Hi, I want us to bid for the mowing tenders that the water boards and the roads authority put out every spring. Their crews still cut dykes and road banks on foot, and people slip. They need a remote-controlled mower on tracks with a 900 mm cut, worked by one person from the top of the bank. Plan on 300 a year. These tenders go largely on price, so the works cost should stay under €8,000. The depots do their own repairs, so blades and other wearing parts must change with hand tools.

Most banks are about 25 degrees. It has to climb those all day at 2.5 km/h, and manage 45 degrees for short runs. Cut height is set from the handset, at least 30 to 130 mm. It runs on petrol, as there's nowhere to charge out there. If the engine quits, it must still drive itself 100 m up to the road. If the radio link drops, everything stops and it holds where it stands, even at 45 degrees. It also needs a stop button on the machine, and guarding to ISO 5395. Expect rain, wet grass and hidden stones.

It has to fit a trailer bed of 1,550 by 1,550 mm and pass under crash barriers and branches at 750 mm. The trailer and the soft banks set 300 kg as the limit. Keep any electrics to 24 V, which the depots know, with a supply of no more than 2,500 W. We're a general metalworking firm: welding, machining, sheet and tube work, presses and a paint line. We have regular suppliers for forgings, castings, plastic and rubber mouldings, gears, hydraulics, plating and electronics.

# The design

## What a 45-degree bank asks for

My mass estimate comes to about 323 kg, over the limit. With 7 kg of petrol, and wet grass and mud on the tracks, I use 340 kg for every load. With 7 % rolling resistance:

- 25°, all day: 340 × 9.81 × (0.423 + 0.063) = 1,620 N of track pull.
- 45°, short: 340 × 9.81 × (0.707 + 0.049) = 2,520 N.
- Holding at 45°: 340 × 9.81 × 0.707 = 2,360 N.

Holding there also takes a grip of tan 45° = 1.0, more than rubber lugs find on wet grass. On such banks the mower must hang on a braked winch rope from the top.

The track middles stand 1,216 mm apart. To tip sideways at 45° the centre of mass would have to be 608 mm high, above the engine and the control box. Fore and aft there are only 675 mm on the ground, so there it must stay below about 337 mm. With the deck right up and the tank full, I estimate:

| Group | Mass | Height of its middle | Behind the front rollers |
|---|---|---|---|
| Tracks, track frames and wheels | 93 kg | 170 mm | 285 mm |
| Gear motors and brakes | 28 kg | 200 mm | 690 mm |
| Frame, lift and bumper | 65 kg | 350 mm | 315 mm |
| Deck and engine | 101 kg | 320 mm | 125 mm |
| Control box and contents | 36 kg | 460 mm | 705 mm |
| Full tank | 9 kg | 430 mm | 485 mm |
| **Together** | 332 kg | **292 mm** | **327 mm** |

So it stands nose-down at 45° with 35 mm to spare. That leaves 0.707 × (327 / 292 − 1) = 0.08 g for stopping, which takes 0.4 m from 2.9 km/h. Where the lugs grip, the brakes stop it much shorter, and it can tip. End rollers set further apart, or a rope that does the stopping, must cure that.

## Fitting a 900 mm cut on the trailer

| Choice | Option | Result |
|---|---|---|
| Deck place | Ahead of the tracks | Track loops are 1,238 mm long, which leaves 312 mm of the trailer: no |
| | **Between the tracks** | 948 mm deck, two 180 mm tracks and two 44 mm gaps: 1,396 mm |
| Rotors | One of 900 mm | Tips reach 156 m/s at 3,300 rpm, so it needs a 2:1 drive; takes 900 mm of length |
| | **Two of 460 mm, staggered** | 79 m/s with equal pulleys; takes 630 mm |
| Engine | On the frame | Even lined up at mid-height, 50 mm of lift either way over belt centres of 220 mm skews the belts by 13°: they jump off |
| | **On the deck** | Belts stay level; the lift carries 39 kg more |
| Travel drive | Hydrostatic | No travel when the engine stops |
| | **Electric, generator and battery** | Drives home on the battery |

The spindles lie 440 mm apart across the machine and 170 mm along it. The cuts overlap by 20 mm, while the tip circles clear each other by 12 mm.

## Track drives that climb and hold

Each rubber track has 37 links of 72 mm. The nine-tooth sprocket has a pitch radius of 9 × 72 / 2π = 103 mm. A 24 V, 1,000 W brushless motor drives it through a 40:1 worm reducer.

- Rated: 3.2 N m × 40 × 0.73 = 93 N m a side. 25° needs 84 N m. The reducer is rated at 145 N m.
- Peak: 186 N m, against 130 N m at 45°. The reducer bears 290 N m.
- Sprocket key at peak: 12.4 kN / (32 × 3 mm) = 129 MPa.
- Speed: 75 rpm × 9 × 72 mm = 2.9 km/h.
- Brake: 8 N m × 40 = 320 N m before friction helps. Holding needs 122 N m.

The worm wastes 27 % of the power, but it turns the motor to lie forward under the frame, in open air. The reducer's own bearings carry the sprocket.

The ten rollers and two idlers share one bearing, 6204-2RS. With the machine balanced on two rollers, each bearing carries about 0.8 kN, far below its static rating of about 6.5 kN.

The rollers are aluminium: in steel the ten would weigh 17 kg more. Nylon would save another 5 kg, but it swells by about 0.5 % in the wet. That is 0.2 mm on a 47 mm bearing seat, and the rings would work loose.

## Raising deck and engine together

Deck and engine weigh about 101 kg. Upright actuators would need guides, and nothing would keep the two sides level. Instead, four bell cranks with 220 mm lower arms carry the deck. A tie bar joins front and rear on each side, and a torque tube joins the rear cranks.

On level ground the worst place is the top of travel: 991 N × 216 / 115 mm = 1,860 N, or 930 N on each actuator. Climbing 45° with the deck down, it is 991 N × 218 / 94 mm = 2,300 N, or 1,150 N each. Each is rated at 2,500 N and peaks at 3,000 N. If a side jams, 3,000 N × 115 mm = 345 N m crosses the torque tube. Each M10 cross bolt then sees 13.8 kN per shear plane, about 240 MPa. The lead screws lock themselves.

## Sharing the engine's 9.3 kW

The engine gives 27 N m at 3,300 rpm, or 9.3 kW. Each rotor has its own B belt, with a sprung jockey on the slack side; an XPA belt turns the generator at 4,700 rpm. On a 25° climb the motors take 1,620 × 0.81 / 0.73 / 0.87 = 2.1 kW of the generator's 2.5 kW. At full output the generator takes about 3.8 kW from the shaft, which leaves 5.5 kW for cutting. At 45° they take 2,520 × 0.81 / 0.73 / 0.87 = 3.2 kW, and the battery adds what the generator can't give.

Engine plate, three folded walls and deck are welded into a closed belt box. It has to keep the engine from rocking in step with its 55 turns a second; the natural frequency of engine and deck together has still to be worked out and measured.

## Pieces for 300 machines a year

The price aim rules out press tools and moulds. Flat steel parts are laser-cut, and only the idlers and sprockets, 600 of each, get casting patterns.

| Pieces | Material | Process and what it asks |
|---|---|---|
| Rails, rail stubs, torque tube, bumper | S355 tube | Sawn or bent; one bend radius for the bumper |
| Other frame tubes | S235 | Sawn; sleeves where bolts cross them |
| Deck, control box, channels, brackets, guards | S235, 2 to 4 mm | Laser-cut, folded or rolled |
| Drive plates, idler forks, deck lugs, engine plate | S235, 6 to 10 mm | Laser-cut; forks folded |
| Leg plates, bell cranks, blade bars | S355, 10 and 15 mm | Laser-cut; crank threads tapped in a jig |
| Pivot housings, tie eyes, arm hubs | S235 tube | Turned with a small bore, finished after welding |
| Axles, spindles | C45 | Turned |
| Pivot shafts | 42CrMo4 | Turned, square milled |
| Idlers, sprockets | Ductile iron | Sand-cast with 2° draft; hubs machined |
| Belt pulleys | Cast iron bar | Turned, broached |
| Rollers, spindle housings, height rods | 6061-T6 | Turned; rods sawn |
| Blades | Wear steel, 450 HB | Laser-cut, ground on both edges so that they turn over |
| Skirt, rear flap | EPDM | Laser-cut |

Bought: engine, generator, gear motors, brakes, actuators, tracks, belts, bearings, tank and electrical units.

## Stopping, and leads that follow the deck

The stop button opens the contactor, which cuts the drives and closes the brakes, and it earths the ignition. A lost link opens the contactor through the relay board, whose processor also drops relay K4, which earths the ignition. Freeing the button restarts nothing.

Six glands in the box's front wall serve the engine, generator and actuators, with slack for the lift. Four in the floor serve motors and brakes. The fuel hose also hangs slack.

## Building it, and changing a belt on the bank

1. Weld the frame and bore the pivot housings in line.
2. Fit cranks, gear motors and lower rollers.
3. Build the deck on the bench with engine, belts and blades, raise it into the frame and pin it.
4. Fit tracks, control box, tie bars, actuators and bumper.

Each blade hangs on one M10 bolt and nut. A hatch under the engine pulley lets the belts out. The idler draws back 35 mm to free a track.

## Check against the brief

| Target | Verdict |
|---|---|
| 900 mm cut | Met: 900 mm over the tips |
| Height 30–130 mm | Met: 20–150 mm |
| 25° all day at 2.5 km/h | Pull and speed met by calculation: 1,800 N, 2.9 km/h. Grip on wet grass, which must reach tan 25° = 0.47, and engine oiling at a steady 25° to be tested |
| 45°, short runs | Pull met: 3,600 N. Grip **missed** on wet grass without the rope. Stands without tipping by calculation, 35 mm to spare. Grip, fore-and-aft tipping and engine oiling to be tested |
| 100 m on battery | Met by calculation: 71 of 480 Wh at 25°, 110 Wh at 45°; cold battery to be tested |
| Stop and hold at 45° | Brake met; grip **missed** on wet grass without the rope; sudden stop downhill **missed**: it can tip above 0.08 g; grip, and the engine's stop on a lost link, to be tested |
| Stop button | Met: on the control box's lid, with two opening contacts |
| 1,550 × 1,550 × 750 mm | Met: 1,369 × 1,396 × 650 mm with the deck raised |
| 300 kg | **Missed**: about 323 kg, or 331 kg with a full tank. Track frames and wheels, still 57 kg, frame and deck must give the rest; what comes off low down makes tipping worse, so that must be worked out again with it |
| 24 V, 2,500 W | Met for the 24 V drives and the 2,500 W generator. With the battery the motors draw 3.2 kW at 45°: if the buyer counts that too, the controller must hold them to 2.2 km/h there; the engine's starter takes 12 V from between the two batteries |
| ISO 5395 | Steel front wall ends 6 mm below the blades; at the rear the steel ends 60 mm above them, behind a rubber flap and 15 chains; the muffler still needs a heat guard; thrown-object and blade-stopping tests to be done |
| Hand tools | Access provided; to be tried by a depot |
| Rain, wet grass, stones | Sealed motors, brakes and bearings; to be tested, with the wear of the aluminium rollers |
| €8,000 at 300 a year | Not costed: suppliers' prices and our shop hours have to be added up before we bid. Served by laser-cut plate, stock tube, worm reducers and standard belts |

There is no blade clutch, so the blades turn whenever the engine runs, even with someone beside them. So the handset has a separate engine stop, on a radio channel of its own. It drops K4 and leaves the contactor closed: the mower drives up to people on its battery, with the blades at rest. That depends on the operator, so whether ISO 5395 calls for a clutch or a blade brake must be settled before release.

Trade-offs I accept: the track motors have no encoders, so the operator trims drift. The actuators give no position signal; a rod on each side shows the deck's height. The rods have no scale in the model yet; if one can't be read from the top of the bank, the actuators need sensors.

The model below still lacks the rope, the cure for tipping at a sudden stop, the muffler's heat guard, a scale on the height rods and the rest of the weight savings. For the rope, the winch, its anchor at the top of the bank, the tie points on the frame and the pull at a sudden stop have to be worked out. Rope, tipping, heat guard and blade stopping must be settled before it is released, the weight and the works cost before we bid.

design.py (build123d, millimetres) builds the pieces and their assembly, and ends with product, the parts list, where each made piece names the folder of its shop programs. Its other words: bodies: what moves as one, the first standing still; joins: how the copies of a body hold; joints: a tree, each at 0 in the pose drawn; loops: pins that close a linkage; couples: gears, screws, belts and cables; followers: pushed along until they touch; rolls: how it runs on the floor; springs: their two ends; cables: drawn only; order: each copy with the way it comes from, and how far; show: about six seconds of the product at work; along: threaded on before the wire is fixed; yearly: how many are made in a year; spec: the ratings, loads, sizes and flows of such a product; drives: what moves each axis. Part 1 of 4:

FILE: design.py
"""Remote-controlled tracked slope mower, 900 mm cut. It faces -y; its left side is +x."""
import math
from functools import cache

from build123d import *


SIDES = (1, -1)  # left, right
UP, DOWN, FRONT, REAR = (0, 0, 1), (0, 0, -1), (0, -1, 0), (0, 1, 0)
ON_BASE = (Align.CENTER, Align.CENTER, Align.MIN)
EDGE = 0.5  # lead-in on turned ends and bores
PITCH = {5: 0.8, 6: 1, 8: 1.25, 10: 1.5, 12: 1.75}
CORE = {5: 4.2, 8: 6.8, 10: 8.5, 12: 10.2}  # tap drills
CLEAR = {5: 5.5, 6: 6.6, 8: 9, 10: 11, 12: 13.5}
TAP_DEPTH, DRILL_DEPTH = 26, 32  # blind M10 and M12 holes
SHEET, DECK_T, PRESSING, GUSSET, YOKE_T, PLATE, HEAVY_PLATE = 2, 3, 4, 6, 8, 10, 15  # steel thicknesses

# Rubber track 180 x 72 x 37 and its wheels
TRACK_X, TRACK_W, LINKS = 608, 180, 37
CARCASS, CORD, LUG_H = 14, 7, 14  # the steel cord lies CORD out from the running face
LUG_PLAN = [(14, -10), (40, -10), (52, -22), (90, -22), (90, 14), (58, 14), (46, 26), (14, 26)]
HORN_GAP, HORN_W, HORN_H, HORN_FOOT, HORN_TIP, TOOTH_HOLE = 26, 14, 22, 30, 14, 42
ROLLER_R, ROLLER_PITCH, ROLLER_Y0, ROLLERS = 50, 225, -255, 4
ROLLER_Z = LUG_H + CARCASS + ROLLER_R
ROLLER_YS = [ROLLER_Y0 + i * ROLLER_PITCH for i in range(ROLLERS)]
IDLER_Y, IDLER_Z, IDLER_R = -455, 192, 85
SPROCKET_Y, SPROCKET_Z, SPROCKET_R = 546, 224, 96
CARRIER_Y = 26  # its axle lies in line with the rear deck pin, which a key reaches through it
TOP_RUN = math.atan2(SPROCKET_Z - IDLER_Z, SPROCKET_Y - IDLER_Y) + math.asin((SPROCKET_R - IDLER_R) / math.hypot(SPROCKET_Y - IDLER_Y, SPROCKET_Z - IDLER_Z))
CARRIER_Z = IDLER_Z + (CARRIER_Y - IDLER_Y) * math.tan(TOP_RUN) + (IDLER_R - ROLLER_R) / math.cos(TOP_RUN)
TRACK_WHEELS = [(SPROCKET_Y, SPROCKET_Z, SPROCKET_R), (IDLER_Y, IDLER_Z, IDLER_R), (ROLLER_YS[0], ROLLER_Z, ROLLER_R), (ROLLER_YS[-1], ROLLER_Z, ROLLER_R)]
AXLES = [*((y, ROLLER_Z) for y in ROLLER_YS), (CARRIER_Y, CARRIER_Z), (IDLER_Y, IDLER_Z)]
ROLLER_HALF, TREAD_START, WAIST_HALF, WAIST_R, DISH_R = 62, 36, 29, 23, 43
WHEEL_BEARING, SEAT_FIT = (20, 47, 14), 0.02  # 6204-2RS C3 against a shoulder in an N7 seat; inner rings slide on and are clamped
WHEEL_SEAT_R = (WHEEL_BEARING[1] - SEAT_FIT) / 2
SEAT_START, WHEEL_BORE, RELIEF_D, RELIEF_L = 36, 30, 41, 2
SEAT_END = SEAT_START + WHEEL_BEARING[2]
WHEEL_HALF, AXLE_D, AXLE_BORE, SLEEVE_BORE = 69, 25, 10.5, 20.2  # over the sleeves; the axle is hollow, for a through bolt
AXLE_HALF = WHEEL_HALF - 2  # short of its sleeves, so that they clamp the inner rings
FORK_HALF = WHEEL_HALF + 0.5  # a wheel slides into its fork, and the through bolt springs the cheeks shut
AXLE_BOLT_L, IDLER_BOLT_L = 160, 170
RIM_HALF, RIM_DEPTH, WEB_HALF, CAST_R, DRAFT = 11, 14, 6, 4, 2  # cast wheels
IDLER_HUB, IDLER_SPOKES, IDLER_WINDOW, IDLER_WINDOW_R = 62, 5, 26, 53
TEETH, TOOTH_H, TOOTH_FOOT, TOOTH_TIP, SPROCKET_HALF = 9, 16, 34, 14, 10
SPROCKET_HUB, SPROCKET_HUB_HALF, SPROCKET_HOLES, SPROCKET_HOLE, SPROCKET_HOLE_R = 56, 25, 6, 32, 58
GRIP_L = 12  # turned ends of the cast hubs
END_WASHER_D = 36  # thick washers on the shaft ends
OUTPUT_D, KEY_W, KEY_H, KEY_SUNK, KEY_CLEAR = 30, 8, 7, 4, 3.3  # DIN 6885 key 8 x 7

# Track frames
CHANNEL_TOP, CHANNEL_Y0, CHANNEL_Y1 = 168, -272, 428
BOSS_HALF, BOSS_LOW, SCALLOP_Z, SCALLOP_RUN = 26, 52, 90, 38
TUBE, TUBE_WALL, RAIL_WALL, TUBE_R = 50, 2.5, 4, 5  # square frame tube
BEAM_Z = CHANNEL_TOP + TUBE / 2
GUIDE_WALL, GUIDE_Y0, GUIDE_Y1 = 4, -310, -130
BEAM_Y0, BEAM_Y1 = 95, 410
SHANK, SHANK_WALL, SHANK_L, SHANK_CAP = 40, 4, 160, 36
BEAM_X = TRACK_X + (TUBE - SHANK) / 2 - GUIDE_WALL  # the shank lies in line with the track on the guide's inner wall
PINCH_YS, PINCH_BOLT_L = (-295, -240), 20  # two bolts press it onto that wall
YOKE_H, YOKE_REACH, YOKE_NOSE = 56, 102, 24
SHANK_Y = IDLER_Y + YOKE_REACH + YOKE_T
TENSION_BOLT_L = 120  # sets the idler 40 forward, or lets it 35 back to fit the track
CARRIER_FOOT, CARRIER_HEAD = 70, 44
OUTRIGGER_YS = (-245, 365)

# Chassis
FRAME_Z, RAIL_X, CORNER_Y, CORNER_L, CORNER_ANGLE = 330, 410, -415, 160, 30
FRAME_TOP = FRAME_Z + TUBE / 2
NOSE_HALF = RAIL_X - CORNER_L * math.cos(math.radians(CORNER_ANGLE))
NOSE_Y = CORNER_Y - CORNER_L * math.sin(math.radians(CORNER_ANGLE))
CROSS_YS, SLEEVE_D = (345, 575), 16
RAIL_END = CROSS_YS[0] - TUBE / 2
GUARD_HALF, GUARD_H = 220, 160  # stone guard; a gear motor draws out beside it
NOSE_TAB, NOSE_TAB_X, NOSE_TAB_HOLE = (25, 40), 150, 10
LEG_X, STUB_Y, STUB_Z, STUB_H, STUB_WALL = 490, -285, 341, 25, 3  # inner face of the drive plates; the leg plates are flush with them outside
STUB_L = LEG_X + PLATE - HEAVY_PLATE - RAIL_X - TUBE / 2
OUTRIGGER_L = BEAM_X - TUBE / 2 - LEG_X - PLATE
LEG_OUTLINE = [(-318, 362, 6), (-318, 315, 30), (-280, 215, 30), (-280, 160, 6), (-210, 160, 6), (-210, 228, 30), (-252, 362, 6)]
DRIVE_OUTLINE = [(312, FRAME_TOP + 6, 6), (312, 200, 30), (332, 160, 10), (480, 160, 20), (510, 142, 20), (600, 142, 40), (628, 200, 30), (610, FRAME_TOP + 6, 6)]
DRIVE_WINDOW = [(405, 336, 20), (405, 225, 20), (462, 225, 20), (462, 275, 20), (520, 305, 8), (520, 336, 12)]

# Track drives: worm reducer, brushless motor and brake; they lie forward under the frame, in the open air
WORM_X, WORM_OFFSET, WORM_RATIO, MOTOR_TILT = 432, 63, 40, 80
REDUCER_PILOT, REDUCER_PCD, REDUCER_TOP = 80, 110, 88
MOTOR_FLANGE, MOTOR_BOLTS, MOTOR_D, MOTOR_L, MOTOR_SHAFT = 110, 88, 101, 158, 14
MOTOR_FINS, MOTOR_FIN_T, LEAD_BOX, LEAD_BOX_Z = 36, 2.5, (36, 14, 36), 44
BRAKE_D, BRAKE_L, BRAKE_PCD = 103, 49.8, 90

# Deck lift: four bell cranks, two tie bars, two actuators
PIVOT_YS = (-120, 230)
PIVOT_SPAN = PIVOT_YS[1] - PIVOT_YS[0]
LOW_ARM, LOW_ANGLE, TOP_ARM, TOP_LEAN = 220, 22, 115, 10
LOW_PIN = (-LOW_ARM * math.cos(math.radians(LOW_ANGLE)), -LOW_ARM * math.sin(math.radians(LOW_ANGLE)))
TOP_PIN = (-TOP_ARM * math.sin(math.radians(TOP_LEAN)), TOP_ARM * math.cos(math.radians(TOP_LEAN)))
CRANK_X, CRANK_HUB_R, CRANK_END_R = 443, 28, 18  # inner face
PIVOT_D, PIVOT_PLAY, PIVOT_SQUARE, PIVOT_L = 25, 0.08, 18, 110  # bears the 283 N m of one actuator's 2500 N
HOUSING_D, HOUSING_L, PIVOT_BUSH = 35, 58, (25, 28, 21.5, 35, 1.5)
SHIM = (35, 25.1, 2)  # DIN 988, beside each pivot bush; picked from 0 to 4 thick to suit the welded frame
SOCKET_D, SOCKET_L, SOCKET_X, SOCKET_DEPTH, TORQUE_BORE, CROSS_HOLE = 35, 30, 362, 40, 24, 10.1  # torque tube and pivot collars
COLLAR_D, COLLAR_L, COLLAR_BORE, COLLAR_SCREW_L = 32, 14, 20.1, 8  # DIN 705, set against the posts wherever they stand
LINK_BUSH, TIE_BUSH = (12, 14, 9, 20, 1), (16, 18, 12, 24, 1)
DECK_PIN_L, TIE_PIN_L, ANCHOR_PIN_L = 16, 30, 20  # shoulders; a deck lug has 2.5 to spare on each side
LUG_X = CRANK_X + PLATE + (DECK_PIN_L + LINK_BUSH[4]) / 2
TIE_W, TIE_H, TIE_WALL, TIE_R, TIE_NOSE, TIE_TAIL = 25, 35, 2.5, 4, 85, 25
EYE_D, EYE_L = 25, 27
TIE_X, TIE_Y, TIE_Z = CRANK_X + PLATE + TIE_PIN_L / 2, PIVOT_YS[0] + TOP_PIN[0], FRAME_Z + TOP_PIN[1]
ROD_EYE, CLEVIS_GAP, CLEVIS_R = (-98, 526), 16, 14
ANCHOR, ANCHOR_D, ANCHOR_HALF = (270, 535), 20, TIE_X - ANCHOR_PIN_L / 2
POST, POST_WALL, POST_R, POST_TOP = 30, 3, 4, 562
BRACE_FOOT, BRACE_H, BRACE_LAND, POST_DRAIN = 80, 90, 20, 6
COLLAR_X = RAIL_X - (POST + COLLAR_L) / 2
ACTUATOR_L = math.dist(ROD_EYE, ANCHOR)
STROKE = (-23, 55)  # deck up to a cut of 150, down to 20
GAUGE, GAUGE_D, GAUGE_L, GAUGE_SLOT = (365, 35), 22, 375, (-18, 76)
ROD_FOOT, ROD_FOOT_BACK = (50, 100), 12

# Deck: two staggered rotors of 460 mm
DECK_Z, DECK_HALF, DECK_REAR, DECK_TAPER, DECK_R, DECK_CY = 210, 474, 300, 200, 560, -20
SIDE_LOW, BACK_LOW, WALL_ANGLE, CORNER_GAP = 97, 170, 56.5, 0.5
WALL_LOW = 104  # the steel behind the skirt ends 6 below the blades, as ISO 5395 asks
RIB, RIB_L, RIB_YS = (60, 30, 2, 4), 900, (-325, 68)  # height, width, wall, corner; under the deck
SKIRT_T, SKIRT_LOW, SKIRT_ANGLE, SKIRT_SCREWS, SKIRT_STEP, SKIRT_SCREW_Z = 5, 95, 55.5, 18, 6, 196
SKIRT_ANGLES = [(i - (SKIRT_SCREWS - 1) / 2) * SKIRT_STEP for i in range(SKIRT_SCREWS)]
SKIRT_SLITS, SLIT_W, SLIT_H = (-48, -16, 16, 48), 2, 85
CHAINS, CHAIN_STEP, CHAIN_Z = 15, 35, 192
FLAP_W, FLAP_STRIP_H = 536, 20  # closes the outlet down to the skirt's hem
CHAIN_Y = DECK_REAR + SKIRT_T + GUSSET
CHAIN_XS = [(i - (CHAINS - 1) / 2) * CHAIN_STEP for i in range(CHAINS)]
LUG_R, LUG_FOOT, LUG_SLOT = 17, 56, (16, 12.4)
ENGINE, ENGINE_Z, ENGINE_PCD, ENGINE_HOLE = (0, -85), 290, 254, 140
SPINDLES, GENERATOR = [(220, -70), (-220, -240)], (-255, 40)
GENERATOR_EARS, GENERATOR_HOLE, GENERATOR_SLIDE, GENERATOR_EAR_T = 78, 100, 24, 15
ENGINE_FOOT_R, ENGINE_BOLT_ANGLE, ACCESS_HOLE = 140, 70, 16  # a driver reaches each engine bolt from under the deck
# The belts run in a closed box with an arm to each pulley; it keeps the engine's lowest mode on the deck above its 55 turns a second
BELT_ARM = [(-130, -88), (45, -88), (84, -45), (84, 70), (25, 128)]  # the wall's middle line about a spindle, x pointing away from the engine
GENERATOR_ARM, BELT_BOX_REAR = [(36, -62), (66, -28), (66, 28), (36, 62)], (-160, 62)  # likewise about the generator
BELT_BOX_H, BELT_BOX_RIM, BELT_BOX_DRAIN = ENGINE_Z - GUSSET - DECK_Z, 6, 3  # the three walls stop short of each other
BLADE_Z, ROTOR_R, BLADE_PIVOT, BLADE_T, BLADE_W, BLADE_ROOT_W, BLADE_ROOT_L = 110, 230, 125, 4, 56, 40, 28
BEVEL, LAND, BLADE_BUSH_D, BLADE_BUSH_FLANGE, BLADE_BUSH_T, BLADE_PLAY = 25, 0.5, 18, 28, 2.5, 0.5
BAR_Z, BAR_W, BAR_END_R, SPIGOT_D, SPIGOT_FLATS = BLADE_Z + BLADE_T + BLADE_PLAY, 64, 22, 28, 22
SPINDLE_BEARING, SPINDLE_Z, SPINDLE_SPACER = (25, 52, 15), 133, 50  # 6205-2RS C3
SPINDLE_FLANGE, SPINDLE_STEP, SPINDLE_L, SPINDLE_KEY_Z, SPINDLE_KEY_L = 45, 32, 129, 107, 32
HUB_D, HUB_FLANGE, HUB_FLANGE_T, HUB_PCD, HUB_BORE = 68, 110, 14, 90, 46
HUB_L = 2 * SPINDLE_BEARING[2] + SPINDLE_SPACER
PULLEY_R, PULLEY_HUB, PULLEY_RIM, PULLEY_L, PULLEY_Z = 67, 44, 26, 45, 218
BELT_B, BELT_XPA = (14, 4.2, 10.8, 11), (11, 3.3, 11, 9)  # ISO 4183 grooves B and SPA: datum width, rim above it, floor below it; the belt's height
NARROW_GROOVE, WIDE_GROOVE = 34, 38  # ISO 4183: the wide one from a datum diameter of 190 in B, and of 118 in SPA
GENERATOR_PULLEY_R = 90 / 2 + BELT_XPA[1]  # 4700 rpm, where one XPA belt carries about 5 kW and the generator takes 3.8
BELT_ZS = (PULLEY_Z + PULLEY_RIM / 2, PULLEY_Z + PULLEY_L - PULLEY_RIM / 2, 268)
CRANK_D, CRANK_KEY, CRANK_KEY_TO, CRANK_SHOULDER_Z, CRANK_STUB = 25.4, 6.35, 15.7, 283, 80  # SAE 1 inch stub
CRANK_WASHER_HOLE = 11.5  # for the 7/16 inch bolt
DRIVE_RIM, BELT_HOLE, HATCH_D, HATCH_HOLE, HATCH_PCD = 60, 160, 274, 50, 200
JOCKEY_R, JOCKEY_L, JOCKEY_SPACER_D, JOCKEY_BOLT_L = 38, 22, 28, 55  # on the back of each blade belt's slack side
ARM_PIVOT, ARM_L, ARM_ANGLE, ARM_R = (-20, 92), 105, 200, 14  # about a spindle, as the wall
ARM_HUB_D, ARM_HUB_L, ARM_PIN_L, ARM_BOSS_D = 22, 37.5, 40, 32
ARM_SWING = (-6, 12)  # from a new, short belt to a worn, long one
SPRING_D, SPRING_WIRE, SPRING_COILS, SPRING_FREE, SPRING_L = 20, 2.8, 21, 93, 126  # pulls 195 N, which keeps 140 N in the slack side
HOOK_W, HOOK_HOLE, HOOK_IN, SPADE_T, SPADE_BOLT_L = 12, 4.2, 7, 3, 45  # the spring hangs in the arm's ear and in a spade bolt, whose nut draws it up from outside
SPRING_X, SPRING_Y = -86, BELT_ARM[0][1] + DECK_T / 2 + HOOK_IN
WINDOW_R, WINDOW_PIVOT_R, COVER_IN = 69, 22, -78  # over a spindle pulley and the arm's pivot
COVER_HOLES, COVER_HOLES_USED = [(56, -57), (62, 64), (-36, 118), (-50, -70)], ((0, 1, 2), (0, 1, 3))  # each side takes the three that a driver reaches

# Bumper of round tube: the corners of each tube's middle line on the left side
BUMPER_D, BUMPER_WALL, BAR_WALL, BUMPER_R, NOTCH_D, NOTCH_SHORT = 28, 2, 3, 70, 28, 5
BAR_BEND, LOOP_APEX, BOW_MIDDLE = Vector(425, -685, 318), Vector(1120, -546, 541), Vector(0, -555, 420)  # the legs of each end loop aim at its apex
HOOP_BEND, KNEE, STRUT_X = Vector(270, -516, 538), Vector(400, -597, 408), 388
LOOP_SEAM = BAR_BEND + (LOOP_APEX - BAR_BEND).normalized() * 100
HOOP_FOOT = BOW_MIDDLE + (LOOP_APEX - BOW_MIDDLE).normalized() * 345
STRUT_FOOT = Vector(STRUT_X, BAR_BEND.Y, BAR_BEND.Z)
STAY_HEAD = KNEE + (STRUT_FOOT - KNEE) * 0.35
FOOT_L, FOOT_BOLTS = 112, 80

# Control box
BOX_HALF, BOX_Y0, BOX_Y1, BOX_Z0, BOX_Z1, BOX_RIDGE, BOX_EAVE = 540, 315, 605, 365, 582, 475, 505
LID_LIP, LID_SKIRT, LID_SCREW_XS, LID_SCREW_UPS = 48, 34, (-505, -170, 170, 505), (28, 12)  # the front screws stand above the anchor rod
LID_SEAL_W, LID_SEAL_T, LID_SQUEEZE = 10, 6, 2
RIM_DOWN = SHEET + LID_SEAL_T - LID_SQUEEZE
LEAD_X, LEAD_EYE, LEAD_EYE_Z, LEAD_EYE_HOLE = 495, (40, 36), 500, 20
GROMMET_D, GROMMET_BORE, GROMMET_LIP = 25, 15, 2
FLOOR_Z = BOX_Z0 + SHEET
PAD_X, PAD_D = 360, 30
BOX_BOLTS = [(s * PAD_X, y) for s in SIDES for y in CROSS_YS]
GLANDS_AT = [(LEAD_X, 395), (-LEAD_X, 395), *((x, 470) for x in (-190, -225, -260, -295))]  # x and z in the front wall
BRAKE_GLAND_X, MOTOR_GLAND_X, FLOOR_GLAND_Y = 400, 450, 475
GLAND, MOTOR_GLAND, GLAND_PLAY = (20, 25, 9), (25, 30, 14), 0.2  # thread, hexagon, cable
DRAIN_D, DRAIN_X, DRAIN_YS = 6, 520, (335, 585)
VENT_X, VENT_Z, VENT, VENT_HOLE, VENT_PITCH, VENT_MAT = 420, 420, 84, 70, 71.5, (60, 64, 3)  # as for an 80 mm fan
ISOLATOR_AT = (250, 420)  # x and z in the rear wall
PANEL_HOLE, SMALL_HOLE, CLINCH_HOLE, STANDOFF_HOLE = 22.3, 12.2, 6.4, 4.2
STOP_AT, START_AT, SWITCH_AT, LAMP_AT, SIDE_LAMP_AT = (-65, 372), (30, 383), (118, 392), (100, 448), (460, 542)
SMALL_BUTTONS, AERIAL_AT, CLIP_AT = [(-453, 425), (-160, 381)], (308, 338), (326, 342)
BATTERY, BATTERY_X, BATTERY_YS = (181, 77, 167), 255, (400, 477)
STRAP_W, STRAP_FOOT, BATTERY_PAD, PAD_SQUEEZE, PAD_R = 60, 24, (50, 140, 5), 1, 10
STRAP_Y, STRAP_HALF = sum(BATTERY_YS) / 2, BATTERY[1] + 0.5 + SHEET / 2
STRAP_SCREW = STRAP_HALF + STRAP_FOOT - 9
CONTROLLER_AT, CONTROLLER, CONTROLLER_HOLES = (-240, 465), (180, 140, 58), (196, 110)
CONTACTOR_AT, RECEIVER_AT, SOCKET_AT, EAR_PITCH = (100, 460), (-40, 420), (110, 560), 70
FUSES_AT = {"main": (100, 385), "control": (0, 375), "starter": (420, 382), "solenoid": (420, 420), "generator": (-90, 375)}
BOARD_AT, BOARD, BOARD_R, BOARD_HOLES, STANDOFF_L = (-35, 525), (180, 110, 1.6), 3, (170, 100), 20
TERMINAL_Y = 48  # the screw terminals stand along both long edges: x of the middle, y, poles
TERMINALS = {"engine": (-62, TERMINAL_Y, 4), "right lift": (-26, TERMINAL_Y, 2), "left lift": (-13, TERMINAL_Y, 2), "coil": (20, TERMINAL_Y, 2), "lamps": (33, TERMINAL_Y, 2), "supply": (68, TERMINAL_Y, 2),
             "up": (-70, -TERMINAL_Y, 2), "down": (-58, -TERMINAL_Y, 2), "tracks": (-17, -TERMINAL_Y, 3), "receiver": (21, -TERMINAL_Y, 5), "stop": (50, -TERMINAL_Y, 4), "start": (70, -TERMINAL_Y, 2)}

# Fuel tank on its tray
TANK, TANK_WALL, TANK_R, TANK_AT, TANK_EARS = (488, 164, 147), 4, 18, (70, 229), (514, 100)
TRAY_HALF, TRAY_Y0, TRAY_LIP = 274, 144, 19  # the tank lifts over the lip under the anchor rod


# ---------------------------------------------------------------- sketches and paths

def outline(*corners, plane=Plane.XY):
    """A polygon; a third number rounds that corner."""
    with BuildSketch(plane) as sketch:
        Polygon(*[c[:2] for c in corners], align=None)
        for c in corners:
            if len(c) > 2:
                fillet(sketch.vertices().sort_by_distance((c[0], c[1], 0))[0], c[2])
    return sketch.sketch


def half_section(*corners):
    """The (radius, z) outline of a round piece; a third number chamfers that corner."""
    points = []
    for before, c, after in zip((corners[-1], *corners), corners, (*corners[1:], corners[0])):
        here = Vector(c[:2])
        cut = [here + (Vector(other[:2]) - here).normalized() * c[2] for other in (before, after)] if len(c) > 2 else [here]
        points += [(p.X, p.Y) for p in cut]
    return outline(*points, plane=Plane.XZ)


def both_ends(*corners):
    """Corners for z > 0, followed by their images below z = 0."""
    return [*corners, *((c[0], -c[1], *c[2:]) for c in reversed(corners))]


def bent(points, t, plane):
    """Section of sheet t thick along a middle line; the inside radii are t, and 1.5 t in plate."""
    line, r = [Vector(p) for p in points], t if t < GUSSET else 1.5 * t
    normals = [Vector(-(b - a).Y, (b - a).X).normalized() for a, b in zip(line, line[1:])]
    faces = []
    for way in (1, -1):
        corners = []
        for p, n, m in zip(line, [normals[0], *normals], [*normals, normals[-1]]):
            q, turn = p + (n + m) * (way * t / 2 / (1 + n.dot(m))), n.cross(m).Z
            corners.append((q.X, q.Y) if abs(turn) < 1e-9 else (q.X, q.Y, r if turn * way > 0 else r + t))
        faces += corners[::way]
    return outline(*faces, plane=plane)


def wrap(wheels, grow=0.0, plane=Plane.XY):
    """The closed line round wheels (u, v, radius), listed anticlockwise; one that runs on its back has a negative radius."""
    turns = [math.atan2(b[1] - a[1], b[0] - a[0]) - math.acos((a[2] - b[2]) / math.dist(a[:2], b[:2])) for a, b in zip(wheels, [*wheels[1:], wheels[0]])]
    rim = lambda w, a: plane.from_local_coords((w[0] + (w[2] + grow) * math.cos(a), w[1] + (w[2] + grow) * math.sin(a)))
    edges = []
    for i, wheel in enumerate(wheels):
        on, off = turns[i - 1], turns[i]
        edges.append(Edge.make_three_point_arc(rim(wheel, on), rim(wheel, on + (off - on) % math.copysign(math.tau, wheel[2]) / 2), rim(wheel, off)))
        edges.append(Edge.make_line(rim(wheel, off), rim(wheels[(i + 1) % len(wheels)], off)))
    return Wire(edges)


def box_section(w, h, wall, r, plane=Plane.XY):
    with BuildSketch(plane) as sketch:
        RectangleRounded(w, h, r)
        RectangleRounded(w - 2 * wall, h - 2 * wall, r - wall, mode=Mode.SUBTRACT)
    return sketch.sketch


def arms(hub_r, end_r, *ends):
    """A lever: a hub at the origin, and a tapered arm to each end."""
    with BuildSketch() as sketch:
        for end in ends:
            add(Face(wrap([(0, 0, hub_r), (*end, end_r)])))
    return sketch.sketch


def double_d(d, flats):
    with BuildSketch() as sketch:
        Circle(d / 2)
        Rectangle(d, flats, mode=Mode.INTERSECT)
    return sketch.sketch


def washer(d, bore, t):
    with BuildPart() as ring:
        with BuildSketch():
            Circle(d / 2)
            Circle(bore / 2, mode=Mode.SUBTRACT)
        extrude(amount=t)
    return ring.part


def spacer(d, bore, length):
    with BuildPart() as ring:
        revolve(half_section((bore / 2, 0, 0.3), (d / 2, 0, 0.3), (d / 2, length, 0.3), (bore / 2, length, 0.3)), Axis.Z)
    return ring.part


def keyway(width, reach, length):
    """Room of a broached keyway, toward +x."""
    with BuildPart() as room:
        Box(reach, width, 2 * length, align=(Align.MIN, Align.CENTER, Align.CENTER))
    return room.part


def tapped(d):
    """Corners of a blind tapped hole in a half section, as (radius, depth), from its floor out."""
    return [(0, DRILL_DEPTH), (CORE[d] / 2, DRILL_DEPTH), (CORE[d] / 2, TAP_DEPTH), (d / 2, TAP_DEPTH), (d / 2, 0)]


def groove(r, z, section, angle=NARROW_GROOVE):
    """Corners of a V-belt groove in a rim of radius r, going up."""
    (width, above, below, _), lean = section, math.tan(math.radians(angle / 2))
    top, low = width / 2 + above * lean, width / 2 - below * lean
    return [(r, z - top), (r - above - below, z - low), (r - above - below, z + low), (r, z + top)]


def polar(r, degrees, about=(0, 0)):
    return about[0] + r * math.cos(math.radians(degrees)), about[1] + r * math.sin(math.radians(degrees))


def bearing_of(target):
    """Direction of a pulley from the crankshaft, in degrees."""
    return math.degrees(math.atan2(target[1] - ENGINE[1], target[0] - ENGINE[0]))


def flip(v, s=-1):
    return Vector(s * v.X, v.Y, v.Z)


def short_of(end, start):
    """A notched tube stops a little before the middle of the tube that it meets."""
    return end + (start - end).normalized() * NOTCH_SHORT


def at(x, y, z, way=UP, x_dir=None):
    """A place whose z axis points along way."""
    return Location(Plane((x, y, z), x_dir=x_dir or ((0, 1, 0) if way[0] and not way[1] else (1, 0, 0) if not way[0] else (-way[1], way[0], 0)), z_dir=way))


def across(x, y, z, s=1):
    """A place whose z axis runs across the machine, toward s; its x axis points to the rear."""
    return at(x, y, z, (s, 0, 0))


def beside(pulley, u, v):
    """u from a pulley away from the engine, and v toward the side where the belt leaves the engine."""
    return polar(v, bearing_of(pulley) + 90, polar(u, bearing_of(pulley), pulley))


ARM_END = polar(ARM_L, ARM_ANGLE)
ARM_PIVOTS = [beside(p, *ARM_PIVOT) for p in SPINDLES]
JOCKEYS = [beside(p, *polar(ARM_L, ARM_ANGLE, ARM_PIVOT)) for p in SPINDLES]
ARM_ZS = [z + s * (JOCKEY_L / 2 + PLATE + GUSSET / 2) for z, s in zip(BELT_ZS, SIDES)]  # the left arm lies over its jockey, the right one under it
LEFT_ARM, RIGHT_ARM = ([beside(p, *corner) for corner in BELT_ARM] for p in SPINDLES)
BELT_WALLS = [[*LEFT_ARM, BELT_BOX_REAR], [BELT_BOX_REAR, *(beside(GENERATOR, *corner) for corner in GENERATOR_ARM), RIGHT_ARM[0]], [*RIGHT_ARM, LEFT_ARM[0]]]
HATCH_SCREWS = [polar(HATCH_PCD / 2, a) for a in range(45, 360, 90)]
ENGINE_BOLTS = [polar(ENGINE_PCD / 2, a) for a in range(ENGINE_BOLT_ANGLE, 360, 90)]
GENERATOR_BOLTS = [polar(GENERATOR_EARS, bearing_of(GENERATOR) + a, GENERATOR) for a in (90, -90)]
HUB_BOLTS = [polar(HUB_PCD / 2, a) for a in range(45, 360, 90)]
REDUCER_BOLTS = [polar(REDUCER_PCD / 2, a) for a in range(45, 360, 90)]
MOTOR_SCREWS = [(u * MOTOR_BOLTS / 2, v * MOTOR_BOLTS / 2) for u in SIDES for v in SIDES]
BRAKE_SCREWS = [polar(BRAKE_PCD / 2, a) for a in (90, 210, 330)]
COVER_SCREWS = [beside(p, *COVER_HOLES[i]) for p, used in zip(SPINDLES, COVER_HOLES_USED) for i in used]
TANK_BOLTS = [(u * TANK_EARS[0] / 2, v * TANK_EARS[1] / 2) for u in SIDES for v in SIDES]
BOARD_SCREWS = [(u * BOARD_HOLES[0] / 2, v * BOARD_HOLES[1] / 2) for u in (-1, 0, 1) for v in SIDES]
CONTROLLER_SCREWS = [(u * CONTROLLER_HOLES[0] / 2, v * CONTROLLER_HOLES[1] / 2) for u in SIDES for v in SIDES]
EAR_T = 4  # mounting ears of the electric units
UNIT_SCREWS = [*((CONTROLLER_AT[0] + u, CONTROLLER_AT[1] + v) for u, v in CONTROLLER_SCREWS), *((x + s * EAR_PITCH / 2, y) for x, y in (CONTACTOR_AT, RECEIVER_AT, SOCKET_AT, *FUSES_AT.values()) for s in SIDES)]
STRAP_SCREWS = [(BATTERY_X, STRAP_Y + s * STRAP_SCREW) for s in SIDES]
LID_SCREWS = [(x, y, z + up, way) for y, z, up, way in zip((BOX_Y0, BOX_Y1), (BOX_Z1 - LID_LIP, BOX_EAVE - LID_SKIRT), LID_SCREW_UPS, (FRONT, REAR)) for x in LID_SCREW_XS]
VENT_SCREWS = [(u * VENT_PITCH / 2, v * VENT_PITCH / 2) for u in SIDES for v in SIDES]
VENTS = [at(s * VENT_X, BOX_Y1 - SHEET, VENT_Z, REAR, (-1, 0, 0)) for s in SIDES]
ON_ISOLATOR = at(ISOLATOR_AT[0], BOX_Y1 - SHEET, ISOLATOR_AT[1], REAR)
GLANDS = [*(at(x, BOX_Y0 + SHEET, z, FRONT) for x, z in GLANDS_AT), *(at(s * BRAKE_GLAND_X, FLOOR_GLAND_Y, BOX_Z0, DOWN) for s in SIDES)]
MOTOR_GLANDS = [at(s * MOTOR_GLAND_X, FLOOR_GLAND_Y, BOX_Z0, DOWN) for s in SIDES]
CORNER_OUT = Vector(*polar(1, CORNER_ANGLE - 90))
CORNER_MIDDLE = Vector((RAIL_X + NOSE_HALF) / 2, (CORNER_Y + NOSE_Y) / 2, FRAME_Z)
STAY_FOOT = CORNER_MIDDLE + CORNER_OUT * (TUBE / 2 + GUSSET)
BAR_PATH = [flip(LOOP_SEAM), flip(BAR_BEND), BAR_BEND, LOOP_SEAM]
BOW_PATH = [LOOP_SEAM, LOOP_APEX, BOW_MIDDLE, flip(LOOP_APEX), flip(LOOP_SEAM)]
HOOP_PATH = [short_of(HOOP_FOOT, HOOP_BEND), HOOP_BEND, flip(HOOP_BEND), flip(short_of(HOOP_FOOT, HOOP_BEND))]
STRUT_PATH = [short_of(HOOP_FOOT, KNEE), KNEE, short_of(STRUT_FOOT, KNEE)]
HOOP_NOTCHES = [(flip(HOOP_FOOT, s), flip(LOOP_APEX - BOW_MIDDLE, s).normalized()) for s in SIDES]
STRUT_NOTCHES = [HOOP_NOTCHES[0], (STRUT_FOOT, Vector(1, 0, 0))]
STAY_PLANE = Plane(STAY_FOOT, x_dir=CORNER_OUT - (STAY_HEAD - STAY_FOOT).normalized() * CORNER_OUT.dot((STAY_HEAD - STAY_FOOT).normalized()), z_dir=STAY_HEAD - STAY_FOOT)
STAY_L, STAY_MITRE = (STAY_HEAD - STAY_FOOT).length, CORNER_OUT.get_angle(STAY_HEAD - STAY_FOOT)
STAY_NOTCH = (STAY_PLANE.to_local_coords(KNEE) - Vector(0, 0, STAY_L)).normalized()


# ---------------------------------------------------------------- chassis, welded from tube and plate

def frame_tube(length, start=0, end=0, wall=TUBE_WALL):
    """Frame tube along z from 0; a mitre moves its end by tan(angle) times x."""
    with BuildPart() as tube:
        extrude(box_section(TUBE, TUBE, wall, TUBE_R, Plane.XY.offset(-TUBE)), length + 2 * TUBE)
        for z, angle, keep in ((0, start, Keep.TOP), (length, end, Keep.BOTTOM)):
            split(bisect_by=Plane((0, 0, z), z_dir=(-math.tan(math.radians(angle)), 0, 1)), keep=keep)
    return tube.part


def make_rail():
    with BuildPart() as rail:
        add(frame_tube(RAIL_END - CORNER_Y, start=-(90 - CORNER_ANGLE) / 2, wall=RAIL_WALL))
        with Locations(*[across(0, 0, y - CORNER_Y) for y in PIVOT_YS]):
            Hole(HOUSING_D / 2)
    return rail.part


def make_corner_tube():
    with BuildPart() as tube:
        add(frame_tube(CORNER_L, start=-CORNER_ANGLE / 2, end=(90 - CORNER_ANGLE) / 2))
        with Locations(*[across(0, 0, (CORNER_L + s * FOOT_BOLTS) / 2) for s in SIDES]):
            Hole(SLEEVE_D / 2)
    return tube.part


def make_nose_tube():
    return frame_tube(2 * NOSE_HALF, start=-CORNER_ANGLE / 2, end=CORNER_ANGLE / 2)


def make_cross_member():
    with BuildPart() as tube:
        add(frame_tube(2 * LEG_X))
        with Locations(*[at(0, 0, LEG_X + s * PAD_X, REAR) for s in SIDES]):
            Hole(SLEEVE_D / 2)
    return tube.part


def make_frame_sleeve():
    """Keeps a bolt from crushing the frame tube."""
    return washer(SLEEVE_D, CLEAR[10], TUBE)


def make_rail_stub():
    """Shallow, so that the front crank swings under it."""
    with BuildPart() as stub:
        extrude(box_section(TUBE, STUB_H, STUB_WALL, TUBE_R), STUB_L)
    return stub.part


def make_outrigger():
    return frame_tube(OUTRIGGER_L)


def make_track_beam():
    return frame_tube(BEAM_Y1 - BEAM_Y0)


def make_leg_plate():
    with BuildPart() as plate:
        extrude(outline(*LEG_OUTLINE), HEAVY_PLATE / 2, both=True)
    return plate.part


def make_drive_plate():
    with BuildPart() as plate:
        extrude(outline(*DRIVE_OUTLINE), PLATE / 2, both=True)
        extrude(outline(*DRIVE_WINDOW), PLATE, both=True, mode=Mode.SUBTRACT)
        with Locations(Location((SPROCKET_Y, SPROCKET_Z), MOTOR_TILT)):
            Hole(REDUCER_PILOT / 2 + 0.25)
            with Locations(*REDUCER_BOLTS):
                Hole(CLEAR[10] / 2)
    return plate.part


def make_pivot_housing():
    with BuildPart() as housing:
        revolve(half_section(*both_ends((PIVOT_BUSH[1] / 2, HOUSING_L / 2, EDGE), (HOUSING_D / 2, HOUSING_L / 2, EDGE))), Axis.Z)
    return housing.part


def make_anchor_post():
    with BuildPart() as post:
        extrude(box_section(POST, POST, POST_WALL, POST_R), POST_TOP - FRAME_TOP)
        with Locations(across(0, 0, ANCHOR[1] - FRAME_TOP)):
            Hole(ANCHOR_D / 2 + 0.25)
        with Locations(across(0, 0, 2 * POST_DRAIN)):
            Hole(POST_DRAIN / 2)
    return post.part


def make_post_brace():
    """Takes an actuator's pull from its post into the rail."""
    with BuildPart() as brace:
        extrude(outline((0, 0), (0, BRACE_H), (-BRACE_LAND, BRACE_H, 6), (-BRACE_FOOT, BRACE_LAND, 6), (-BRACE_FOOT, 0)), GUSSET / 2, both=True)
    return brace.part


def make_gauge_guide():
    """The height rod swings fore and aft in its slot as the deck rises."""
    width, margin = GAUGE_D + 4, 12
    with BuildPart() as guide:
        x0, x1 = -width / 2 - margin, RAIL_X - GAUGE[0]
        y0, y1 = GAUGE_SLOT[0] - width / 2 - margin, GAUGE_SLOT[1] + width / 2 + margin
        extrude(outline((x0, y0, 20), (x1, y0, 4), (x1, y1, 4), (x0, y1, 20)), PRESSING)
        with BuildSketch():
            with Locations((0, sum(GAUGE_SLOT) / 2)):
                SlotCenterToCenter(GAUGE_SLOT[1] - GAUGE_SLOT[0], width, rotation=90)
        extrude(amount=PRESSING, mode=Mode.SUBTRACT)
    return guide.part


def make_nose_tab():
    w, h = NOSE_TAB
    with BuildPart() as tab:
        with BuildSketch():
            add(outline((-w / 2, 0), (w / 2, 0), (w / 2, h, 6), (-w / 2, h, 6)))
            with Locations((0, h - w / 2)):
                Circle(NOSE_TAB_HOLE / 2, mode=Mode.SUBTRACT)
        extrude(amount=PRESSING / 2, both=True)
    return tab.part


def make_stone_guard():
    """Closes the frame behind the deck, and keeps twigs and stones off the box and its leads."""
    t = DECK_T
    with BuildPart() as guard:
        extrude(bent([(t / 2, 0), (t / 2, -GUARD_H), (TRAY_LIP, -GUARD_H)], t, Plane.YZ), GUARD_HALF, both=True)
    return guard.part


def make_tank_tray():
    front, rear = TRAY_Y0 - TANK_AT[1], CROSS_YS[0] - TANK_AT[1]
    with BuildPart() as tray:
        extrude(bent([(front, TRAY_LIP), (front, DECK_T / 2), (rear, DECK_T / 2)], DECK_T, Plane.YZ), TRAY_HALF, both=True)
        with Locations(*TANK_BOLTS):
            Hole(CLEAR[8] / 2)
        with BuildSketch():  # drains
            with GridLocations(140, 0, 3, 1):
                RectangleRounded(100, 80, 20)
        extrude(amount=DECK_T, mode=Mode.SUBTRACT)
    return tray.part


# ---------------------------------------------------------------- track frames

def make_roller_channel():
    x, top = FORK_HALF + PRESSING / 2, CHANNEL_TOP - PRESSING / 2
    shoulder = CHANNEL_TOP - 6 * PRESSING
    lower = [(ROLLER_YS[0] - BOSS_HALF - 14, BOSS_LOW, 18)]
    for a, b in zip(ROLLER_YS, ROLLER_YS[1:]):
        lower += [(a + BOSS_HALF, BOSS_LOW, 20), (a + BOSS_HALF + SCALLOP_RUN, SCALLOP_Z, 30), (b - BOSS_HALF - SCALLOP_RUN, SCALLOP_Z, 30), (b - BOSS_HALF, BOSS_LOW, 20)]
    lower += [(ROLLER_YS[-1] + BOSS_HALF + 6, BOSS_LOW, 18)]
    with BuildPart() as channel:
        extrude(bent([(-x, 0), (-x, top), (x, top), (x, 0)], PRESSING, Plane.XZ), 2 * CHANNEL_Y1, both=True)
        side = outline((CHANNEL_Y0, CHANNEL_TOP + 1), (CHANNEL_Y0, shoulder), *lower, (CHANNEL_Y1, shoulder), (CHANNEL_Y1, CHANNEL_TOP + 1), plane=Plane.YZ)
        extrude(side, TRACK_W, both=True, mode=Mode.INTERSECT)
        with Locations(*[across(0, y, ROLLER_Z) for y in ROLLER_YS]):
            Hole(CLEAR[10] / 2)
    return channel.part


def make_carrier_bracket():
    x, rise = FORK_HALF + PRESSING / 2, CARRIER_Z - CHANNEL_TOP
    top, foot, head = rise + CARRIER_HEAD / 2, CARRIER_FOOT / 2, CARRIER_HEAD / 2
    with BuildPart() as bracket:
        extrude(bent([(-x, top), (-x, PRESSING / 2), (x, PRESSING / 2), (x, top)], PRESSING, Plane.XZ), foot, both=True)
        side = outline((-foot, -1), (foot, -1), (foot, 7 * PRESSING), (head, top, 16), (-head, top, 16), (-foot, 7 * PRESSING), plane=Plane.YZ)
        extrude(side, TRACK_W, both=True, mode=Mode.INTERSECT)
        with Locations(across(0, 0, rise)):
            Hole(CLEAR[10] / 2)
    return bracket.part


def make_idler_guide():
    with BuildPart() as guide:
        extrude(box_section(TUBE, TUBE, GUIDE_WALL, GUIDE_WALL + 2), GUIDE_Y1 - GUIDE_Y0)
        with Locations(*[across(TUBE / 2, 0, y - GUIDE_Y0) for y in PINCH_YS]):
            Hole(CLEAR[10] / 2, 2 * GUIDE_WALL)
    return guide.part


def make_tension_plate():
    with BuildPart() as plate:
        with BuildSketch():
            RectangleRounded(TUBE - GUIDE_WALL, TUBE - GUIDE_WALL, GUIDE_WALL)
            with Locations((0, IDLER_Z - BEAM_Z)):
                Circle(12 / 2, mode=Mode.SUBTRACT)  # M12
        extrude(amount=HEAVY_PLATE)
    return plate.part


def make_idler_yoke():
    x, back = FORK_HALF + YOKE_T / 2, YOKE_REACH + YOKE_T / 2
    with BuildPart() as yoke:
        extrude(bent([(-x, -YOKE_NOSE), (-x, back), (x, back), (x, -YOKE_NOSE)], YOKE_T, Plane.XY), YOKE_H / 2, both=True)
        side = outline((-YOKE_NOSE, -YOKE_H / 2, 20), (2 * back, -YOKE_H / 2), (2 * back, YOKE_H / 2), (-YOKE_NOSE, YOKE_H / 2, 20), plane=Plane.YZ)
        extrude(side, TRACK_W, both=True, mode=Mode.INTERSECT)
        with Locations(across(0, 0, 0)):
            Hole(CLEAR[10] / 2)
    return yoke.part


def make_yoke_shank():
    with BuildPart() as shank:
        extrude(box_section(SHANK, SHANK, SHANK_WALL, SHANK_WALL + 2), SHANK_L)
    return shank.part


def make_shank_cap():
    with BuildPart() as cap:
        with BuildSketch():
            RectangleRounded(SHANK_CAP, SHANK_CAP, SHANK_WALL)
        extrude(amount=GUSSET)
    return cap.part


WHEEL_SEAT = [(WHEEL_BORE / 2, SEAT_START - RELIEF_L), (RELIEF_D / 2, SEAT_START - RELIEF_L), (RELIEF_D / 2, SEAT_START), (WHEEL_SEAT_R, SEAT_START), (WHEEL_SEAT_R, SEAT_END, EDGE)]


def make_roller():
    """Two treads that run either side of the track's guide horns."""
    with BuildPart() as roller:
        revolve(half_section(*both_ends(*WHEEL_SEAT, (DISH_R, SEAT_END), (DISH_R, ROLLER_HALF, EDGE), (ROLLER_R, ROLLER_HALF, 2), (ROLLER_R, TREAD_START), (WAIST_R, WAIST_HALF))), Axis.Z)
    return roller.part


def make_axle():
    journal = WHEEL_BEARING[0] / 2
    with BuildPart() as axle:
        revolve(half_section(*both_ends((AXLE_BORE / 2, AXLE_HALF), (journal, AXLE_HALF, 2 * EDGE), (journal, SEAT_START), (AXLE_D / 2, SEAT_START, EDGE))), Axis.Z)
    return axle.part


def make_axle_sleeve():
    return spacer(AXLE_D, SLEEVE_BORE, WHEEL_HALF - SEAT_END)


def cast_wheel(rim_r, rim_half, hub_d, hub_half, holes, hole_d, hole_r, teeth=0):
    """A wheel as cast, parted on its middle plane: hub, web with windows, rim and teeth."""
    lean, inner, hub = math.tan(math.radians(DRAFT)), rim_r - RIM_DEPTH, hub_d / 2 + 2
    with BuildPart() as wheel:
        revolve(outline((0, 0), (rim_r, 0), (rim_r - lean * rim_half, rim_half), (inner, rim_half, 2), (inner - CAST_R, WEB_HALF, CAST_R),
                        (hub + lean * (hub_half - WEB_HALF), WEB_HALF, CAST_R), (hub, hub_half), (0, hub_half), plane=Plane.XZ), Axis.Z)
        if teeth:
            root, tip = rim_r - RIM_DEPTH / 2, rim_r + TOOTH_H
            with BuildSketch():
                with PolarLocations(0, teeth):
                    add(outline((root, -TOOTH_FOOT / 2 - 3), (tip, -TOOTH_TIP / 2, CAST_R), (tip, TOOTH_TIP / 2, CAST_R), (root, TOOTH_FOOT / 2 + 3)))
            extrude(amount=rim_half, taper=DRAFT)
        with PolarLocations(hole_r, holes):
            Cone(hole_d / 2, hole_d / 2 + lean * rim_half, rim_half, align=ON_BASE, mode=Mode.SUBTRACT)
        mirror(about=Plane.XY)
    return wheel.part


def hub_grips(hub_d, hub_half):
    """What the lathe takes off both ends of a cast hub."""
    with BuildPart() as stock:
        for s in SIDES:
            revolve(half_section((hub_d / 2, s * (hub_half - GRIP_L)), (hub_d / 2 + 5, s * (hub_half - GRIP_L)), (hub_d / 2 + 5, s * hub_half), (hub_d / 2 - EDGE, s * hub_half), (hub_d / 2, s * (hub_half - EDGE))), Axis.Z)
    return stock.part


IDLER_CASTING = (IDLER_R, RIM_HALF, IDLER_HUB, SEAT_END, IDLER_SPOKES, IDLER_WINDOW, IDLER_WINDOW_R)
SPROCKET_CASTING = (SPROCKET_R, SPROCKET_HALF, SPROCKET_HUB, SPROCKET_HUB_HALF, SPROCKET_HOLES, SPROCKET_HOLE, SPROCKET_HOLE_R, TEETH)


def make_idler():
    with BuildPart() as idler:
        add(cast_wheel(*IDLER_CASTING))
        add(hub_grips(IDLER_HUB, SEAT_END), mode=Mode.SUBTRACT)
        revolve(half_section(*both_ends(*WHEEL_SEAT[:-1], (WHEEL_SEAT_R, SEAT_END - EDGE), (WHEEL_SEAT_R + EDGE, SEAT_END), (0, SEAT_END))), Axis.Z, mode=Mode.SUBTRACT)
    return idler.part


def make_sprocket():
    half, r = SPROCKET_HUB_HALF, OUTPUT_D / 2
    with BuildPart() as sprocket:
        add(cast_wheel(*SPROCKET_CASTING))
        add(hub_grips(SPROCKET_HUB, half), mode=Mode.SUBTRACT)
        revolve(half_section(*both_ends((r, half - EDGE), (r + EDGE, half), (0, half))), Axis.Z, mode=Mode.SUBTRACT)
        add(keyway(KEY_W, r + KEY_CLEAR, half), mode=Mode.SUBTRACT)
    return sprocket.part


# ---------------------------------------------------------------- deck lift

def make_bell_crank():
    with BuildPart() as crank:
        with BuildSketch() as plan:
            add(arms(CRANK_HUB_R, CRANK_END_R, LOW_PIN, TOP_PIN))
            fillet(plan.vertices().filter_by(lambda v: v.X < 0 < v.Y).sort_by_distance((-CRANK_HUB_R, CRANK_HUB_R / 2, 0))[0], 50)
            RectangleRounded(PIVOT_SQUARE + 0.2, PIVOT_SQUARE + 0.2, 0.5, mode=Mode.SUBTRACT)
            with Locations(LOW_PIN):
                Circle(10 / 2, mode=Mode.SUBTRACT)  # M10
            with Locations(TOP_PIN):
                Circle(12 / 2, mode=Mode.SUBTRACT)  # M12
        extrude(amount=PLATE / 2, both=True)
    return crank.part


def pivot_blank():
    r, top = (PIVOT_D - PIVOT_PLAY) / 2, PLATE - EDGE
    with BuildPart() as blank:
        revolve(half_section(*[(q, top - depth) for q, depth in tapped(10)], (r, top, EDGE), (r, top - PIVOT_L, 2 * EDGE), (0, top - PIVOT_L)), Axis.Z)
    return blank.part


def make_pivot_shaft():
    """z = 0 is the shoulder that the crank is drawn against."""
    with BuildPart() as shaft:
        add(pivot_blank())
        with PolarLocations((PIVOT_SQUARE + PIVOT_D) / 2, 4):
            Box(PIVOT_D, PIVOT_D, PLATE, align=ON_BASE, mode=Mode.SUBTRACT)
        with Locations(at(0, 0, SOCKET_X - CRANK_X, REAR)):
            Hole(CROSS_HOLE / 2)
    return shaft.part


def make_pivot_collar():
    with BuildPart() as collar:
        revolve(half_section(*both_ends((PIVOT_D / 2, SOCKET_L / 2, EDGE), (SOCKET_D / 2, SOCKET_L / 2, EDGE))), Axis.Z)
        with Locations(at(0, 0, 0, REAR)):
            Hole(CROSS_HOLE / 2)
    return collar.part


def make_torque_tube():
    """Keeps the rear cranks of both sides in step."""
    half = SOCKET_X + SOCKET_L / 2
    with BuildPart() as tube:
        with BuildSketch():
            Circle(SOCKET_D / 2)
            Circle(TORQUE_BORE / 2, mode=Mode.SUBTRACT)
        extrude(amount=half, both=True)
        with Locations(*[at(0, 0, s * half, (0, 0, s)) for s in SIDES]):
            Hole((PIVOT_D - 0.5) / 2, SOCKET_DEPTH + 0.5)  # drilled, then reamed
            Hole(PIVOT_D / 2, SOCKET_DEPTH)
        with Locations(*[at(0, 0, s * SOCKET_X, REAR) for s in SIDES]):
            Hole(CROSS_HOLE / 2)
    return tube.part


def make_tie_bar():
    with BuildPart() as bar:
        extrude(box_section(TIE_W, TIE_H, TIE_WALL, TIE_R, Plane.XY.offset(-TIE_NOSE)), TIE_NOSE + PIVOT_SPAN + TIE_TAIL)
        with Locations(across(0, 0, 0), across(0, 0, PIVOT_SPAN)):
            Hole(EYE_D / 2)
    return bar.part


def make_tie_eye():
    with BuildPart() as eye:
        revolve(half_section(*both_ends((TIE_BUSH[1] / 2, EYE_L / 2, 0.3), (EYE_D / 2, EYE_L / 2, 0.3))), Axis.Z)
    return eye.part


def make_clevis_lug():
    foot = TIE_Z + TIE_H / 2 - ROD_EYE[1]
    with BuildPart() as lug:
        with BuildSketch():
            add(outline((-3 * CLEVIS_R, foot), (0, foot), (CLEVIS_R + 3, CLEVIS_R, CLEVIS_R - 2), (-CLEVIS_R + 3, CLEVIS_R, CLEVIS_R - 2)))
            Circle(10.3 / 2, mode=Mode.SUBTRACT)
        extrude(amount=PRESSING / 2, both=True)
    return lug.part


def make_anchor_rod():
    """Runs through both posts; an actuator swings on each end."""
    with BuildPart() as rod:
        revolve(half_section(*both_ends(*[(r, ANCHOR_HALF - depth) for r, depth in tapped(12)], (ANCHOR_D / 2, ANCHOR_HALF))), Axis.Z)
    return rod.part


def make_height_rod():
    with BuildPart() as rod:
        revolve(half_section(*both_ends(*[(r, GAUGE_L / 2 - depth) for r, depth in tapped(10)], (GAUGE_D / 2, GAUGE_L / 2))), Axis.Z)
    return rod.part


def make_rod_foot():
    """Reaches back over the deck's rear rib, so that the sheet doesn't bend when the rod is pushed."""
    with BuildPart() as foot:
        with BuildSketch():
            with Locations((0, ROD_FOOT_BACK)):
                RectangleRounded(*ROD_FOOT, 12)
            Circle(CLEAR[10] / 2, mode=Mode.SUBTRACT)
        extrude(amount=PLATE)
    return foot.part

# ---------------------------------------------------------------- deck

def make_deck_shell():
    """z = 0 is its top face."""
    t = DECK_T
    x, y = DECK_HALF - 2 * t, DECK_REAR - 2 * t
    nose_y = DECK_CY - math.sqrt(DECK_R**2 - x**2)
    rim = [(x, nose_y), (x, y - DECK_TAPER), (x - DECK_TAPER, y), (DECK_TAPER - x, y), (-x, y - DECK_TAPER), (-x, nose_y)]
    with BuildPart() as shell:
        with BuildSketch():
            with BuildLine():
                Polyline(*rim)
                ThreePointArc(rim[-1], (0, DECK_CY - DECK_R), rim[0])
            make_face()
        extrude(amount=t, dir=DOWN)
        for a, b, low in zip(rim, rim[1:], (SIDE_LOW, SIDE_LOW, BACK_LOW, SIDE_LOW, SIDE_LOW)):  # a flange on each straight edge
            way = (Vector(b) - Vector(a)).normalized()
            edge = Plane(Vector(a) + way * CORNER_GAP, x_dir=way.cross(Vector(UP)), z_dir=-way)
            extrude(bent([(-t, -t / 2), (1.5 * t, -t / 2), (1.5 * t, low - DECK_Z)], t, edge), math.dist(a, b) - 2 * CORNER_GAP, dir=way)
        with Locations(ENGINE):
            Hole(BELT_HOLE / 2)
            with Locations(*HATCH_SCREWS):
                Hole(CLINCH_HOLE / 2)
            with Locations(*ENGINE_BOLTS):
                Hole(ACCESS_HOLE / 2)
        with Locations(*SPINDLES):
            Hole(HUB_D / 2 + 0.25)
            with Locations(*HUB_BOLTS):
                Hole(CLEAR[8] / 2)
        with Locations(*ARM_PIVOTS, *[(s * GAUGE[0], GAUGE[1]) for s in SIDES]):
            Hole(CLEAR[10] / 2)
        with Locations(*[at(x, DECK_REAR, CHAIN_Z - DECK_Z, REAR) for x in CHAIN_XS]):
            Hole(CLEAR[6] / 2, t)
    return shell.part


def make_deck_rib():
    with BuildPart() as rib:
        extrude(box_section(*RIB), RIB_L / 2, both=True)
    return rib.part


def make_belt_hatch():
    """With it off, the belts pass under the engine pulley, and the engine's bolts are open."""
    with BuildPart() as hatch:
        add(washer(HATCH_D, HATCH_HOLE, SHEET))
        with Locations(*HATCH_SCREWS):
            Hole(CLEAR[5] / 2)
    return hatch.part


def make_jockey_spacer():
    return washer(JOCKEY_SPACER_D, CLEAR[12], PLATE)


def make_jockey_arm():
    """The origin is its pivot; the spring hooks into the ear."""
    x, y = SPRING_X - ARM_PIVOT[0], SPRING_Y + SPRING_L - ARM_PIVOT[1]
    with BuildPart() as arm:
        with BuildSketch():
            add(arms(ARM_HUB_D / 2 + GUSSET, ARM_R, ARM_END))
            with Locations((x, y)):
                RectangleRounded(HOOK_W, 2 * HOOK_IN, 3)
                Rectangle(HOOK_W, SPRING_D, align=(Align.CENTER, Align.MIN))
                Circle(HOOK_HOLE / 2, mode=Mode.SUBTRACT)
            Circle(ARM_HUB_D / 2, mode=Mode.SUBTRACT)
            with Locations(ARM_END):
                Circle(CLEAR[12] / 2, mode=Mode.SUBTRACT)
        extrude(amount=GUSSET / 2, both=True)
    return arm.part


def make_arm_hub():
    with BuildPart() as hub:
        revolve(half_section(*both_ends((LINK_BUSH[1] / 2, ARM_HUB_L / 2, 0.3), (ARM_HUB_D / 2, ARM_HUB_L / 2, 0.3))), Axis.Z)
    return hub.part


def make_arm_boss():
    return washer(ARM_BOSS_D, 10, PLATE)  # M10


def make_jockey_spring():
    return washer(SPRING_D, SPRING_D - 2 * SPRING_WIRE, SPRING_L)


def belt_wall(corners, *holes):
    """Stands on the deck, with a hole at each of these places."""
    line = [Vector(corner) for corner in corners]
    for end, before in ((0, 1), (-1, -2)):
        line[end] += (line[before] - line[end]).normalized() * BELT_BOX_DRAIN
    with BuildPart() as wall:
        extrude(bent(line, DECK_T, Plane.XY), BELT_BOX_H, dir=UP)
        for place in holes:
            with Locations(place):
                Hole(CLEAR[6] / 2, HOOK_IN + 2 * DECK_T)
    return wall.part


def spring_frame(i, base=0):
    """From the spring's fixed hook toward the arm of the i-th blade belt."""
    return at(*beside(SPINDLES[i], SPRING_X, SPRING_Y), ARM_ZS[i] - base, (*polar(1, bearing_of(SPINDLES[i]) + 90), 0), UP)


def make_left_belt_wall():
    return belt_wall(BELT_WALLS[0], spring_frame(0, DECK_Z))


def make_generator_wall():
    return belt_wall(BELT_WALLS[1])


def make_right_belt_wall():
    return belt_wall(BELT_WALLS[2], spring_frame(1, DECK_Z))


def outlet_strip(low, t):
    """Lies across the outlet with the row of chain holes; y = 0 is that row."""
    with BuildPart() as strip:
        with BuildSketch():
            with Locations((0, (FLAP_STRIP_H / 2 + low) / 2)):
                RectangleRounded(FLAP_W, FLAP_STRIP_H / 2 - low, 4)
            with GridLocations(CHAIN_STEP, 0, CHAINS, 1):
                Circle(CLEAR[6] / 2, mode=Mode.SUBTRACT)
        extrude(amount=t)
    return strip.part


def make_rear_flap():
    return outlet_strip(SKIRT_LOW - CHAIN_Z, SKIRT_T)


def make_flap_strip():
    return outlet_strip(-FLAP_STRIP_H / 2, GUSSET)
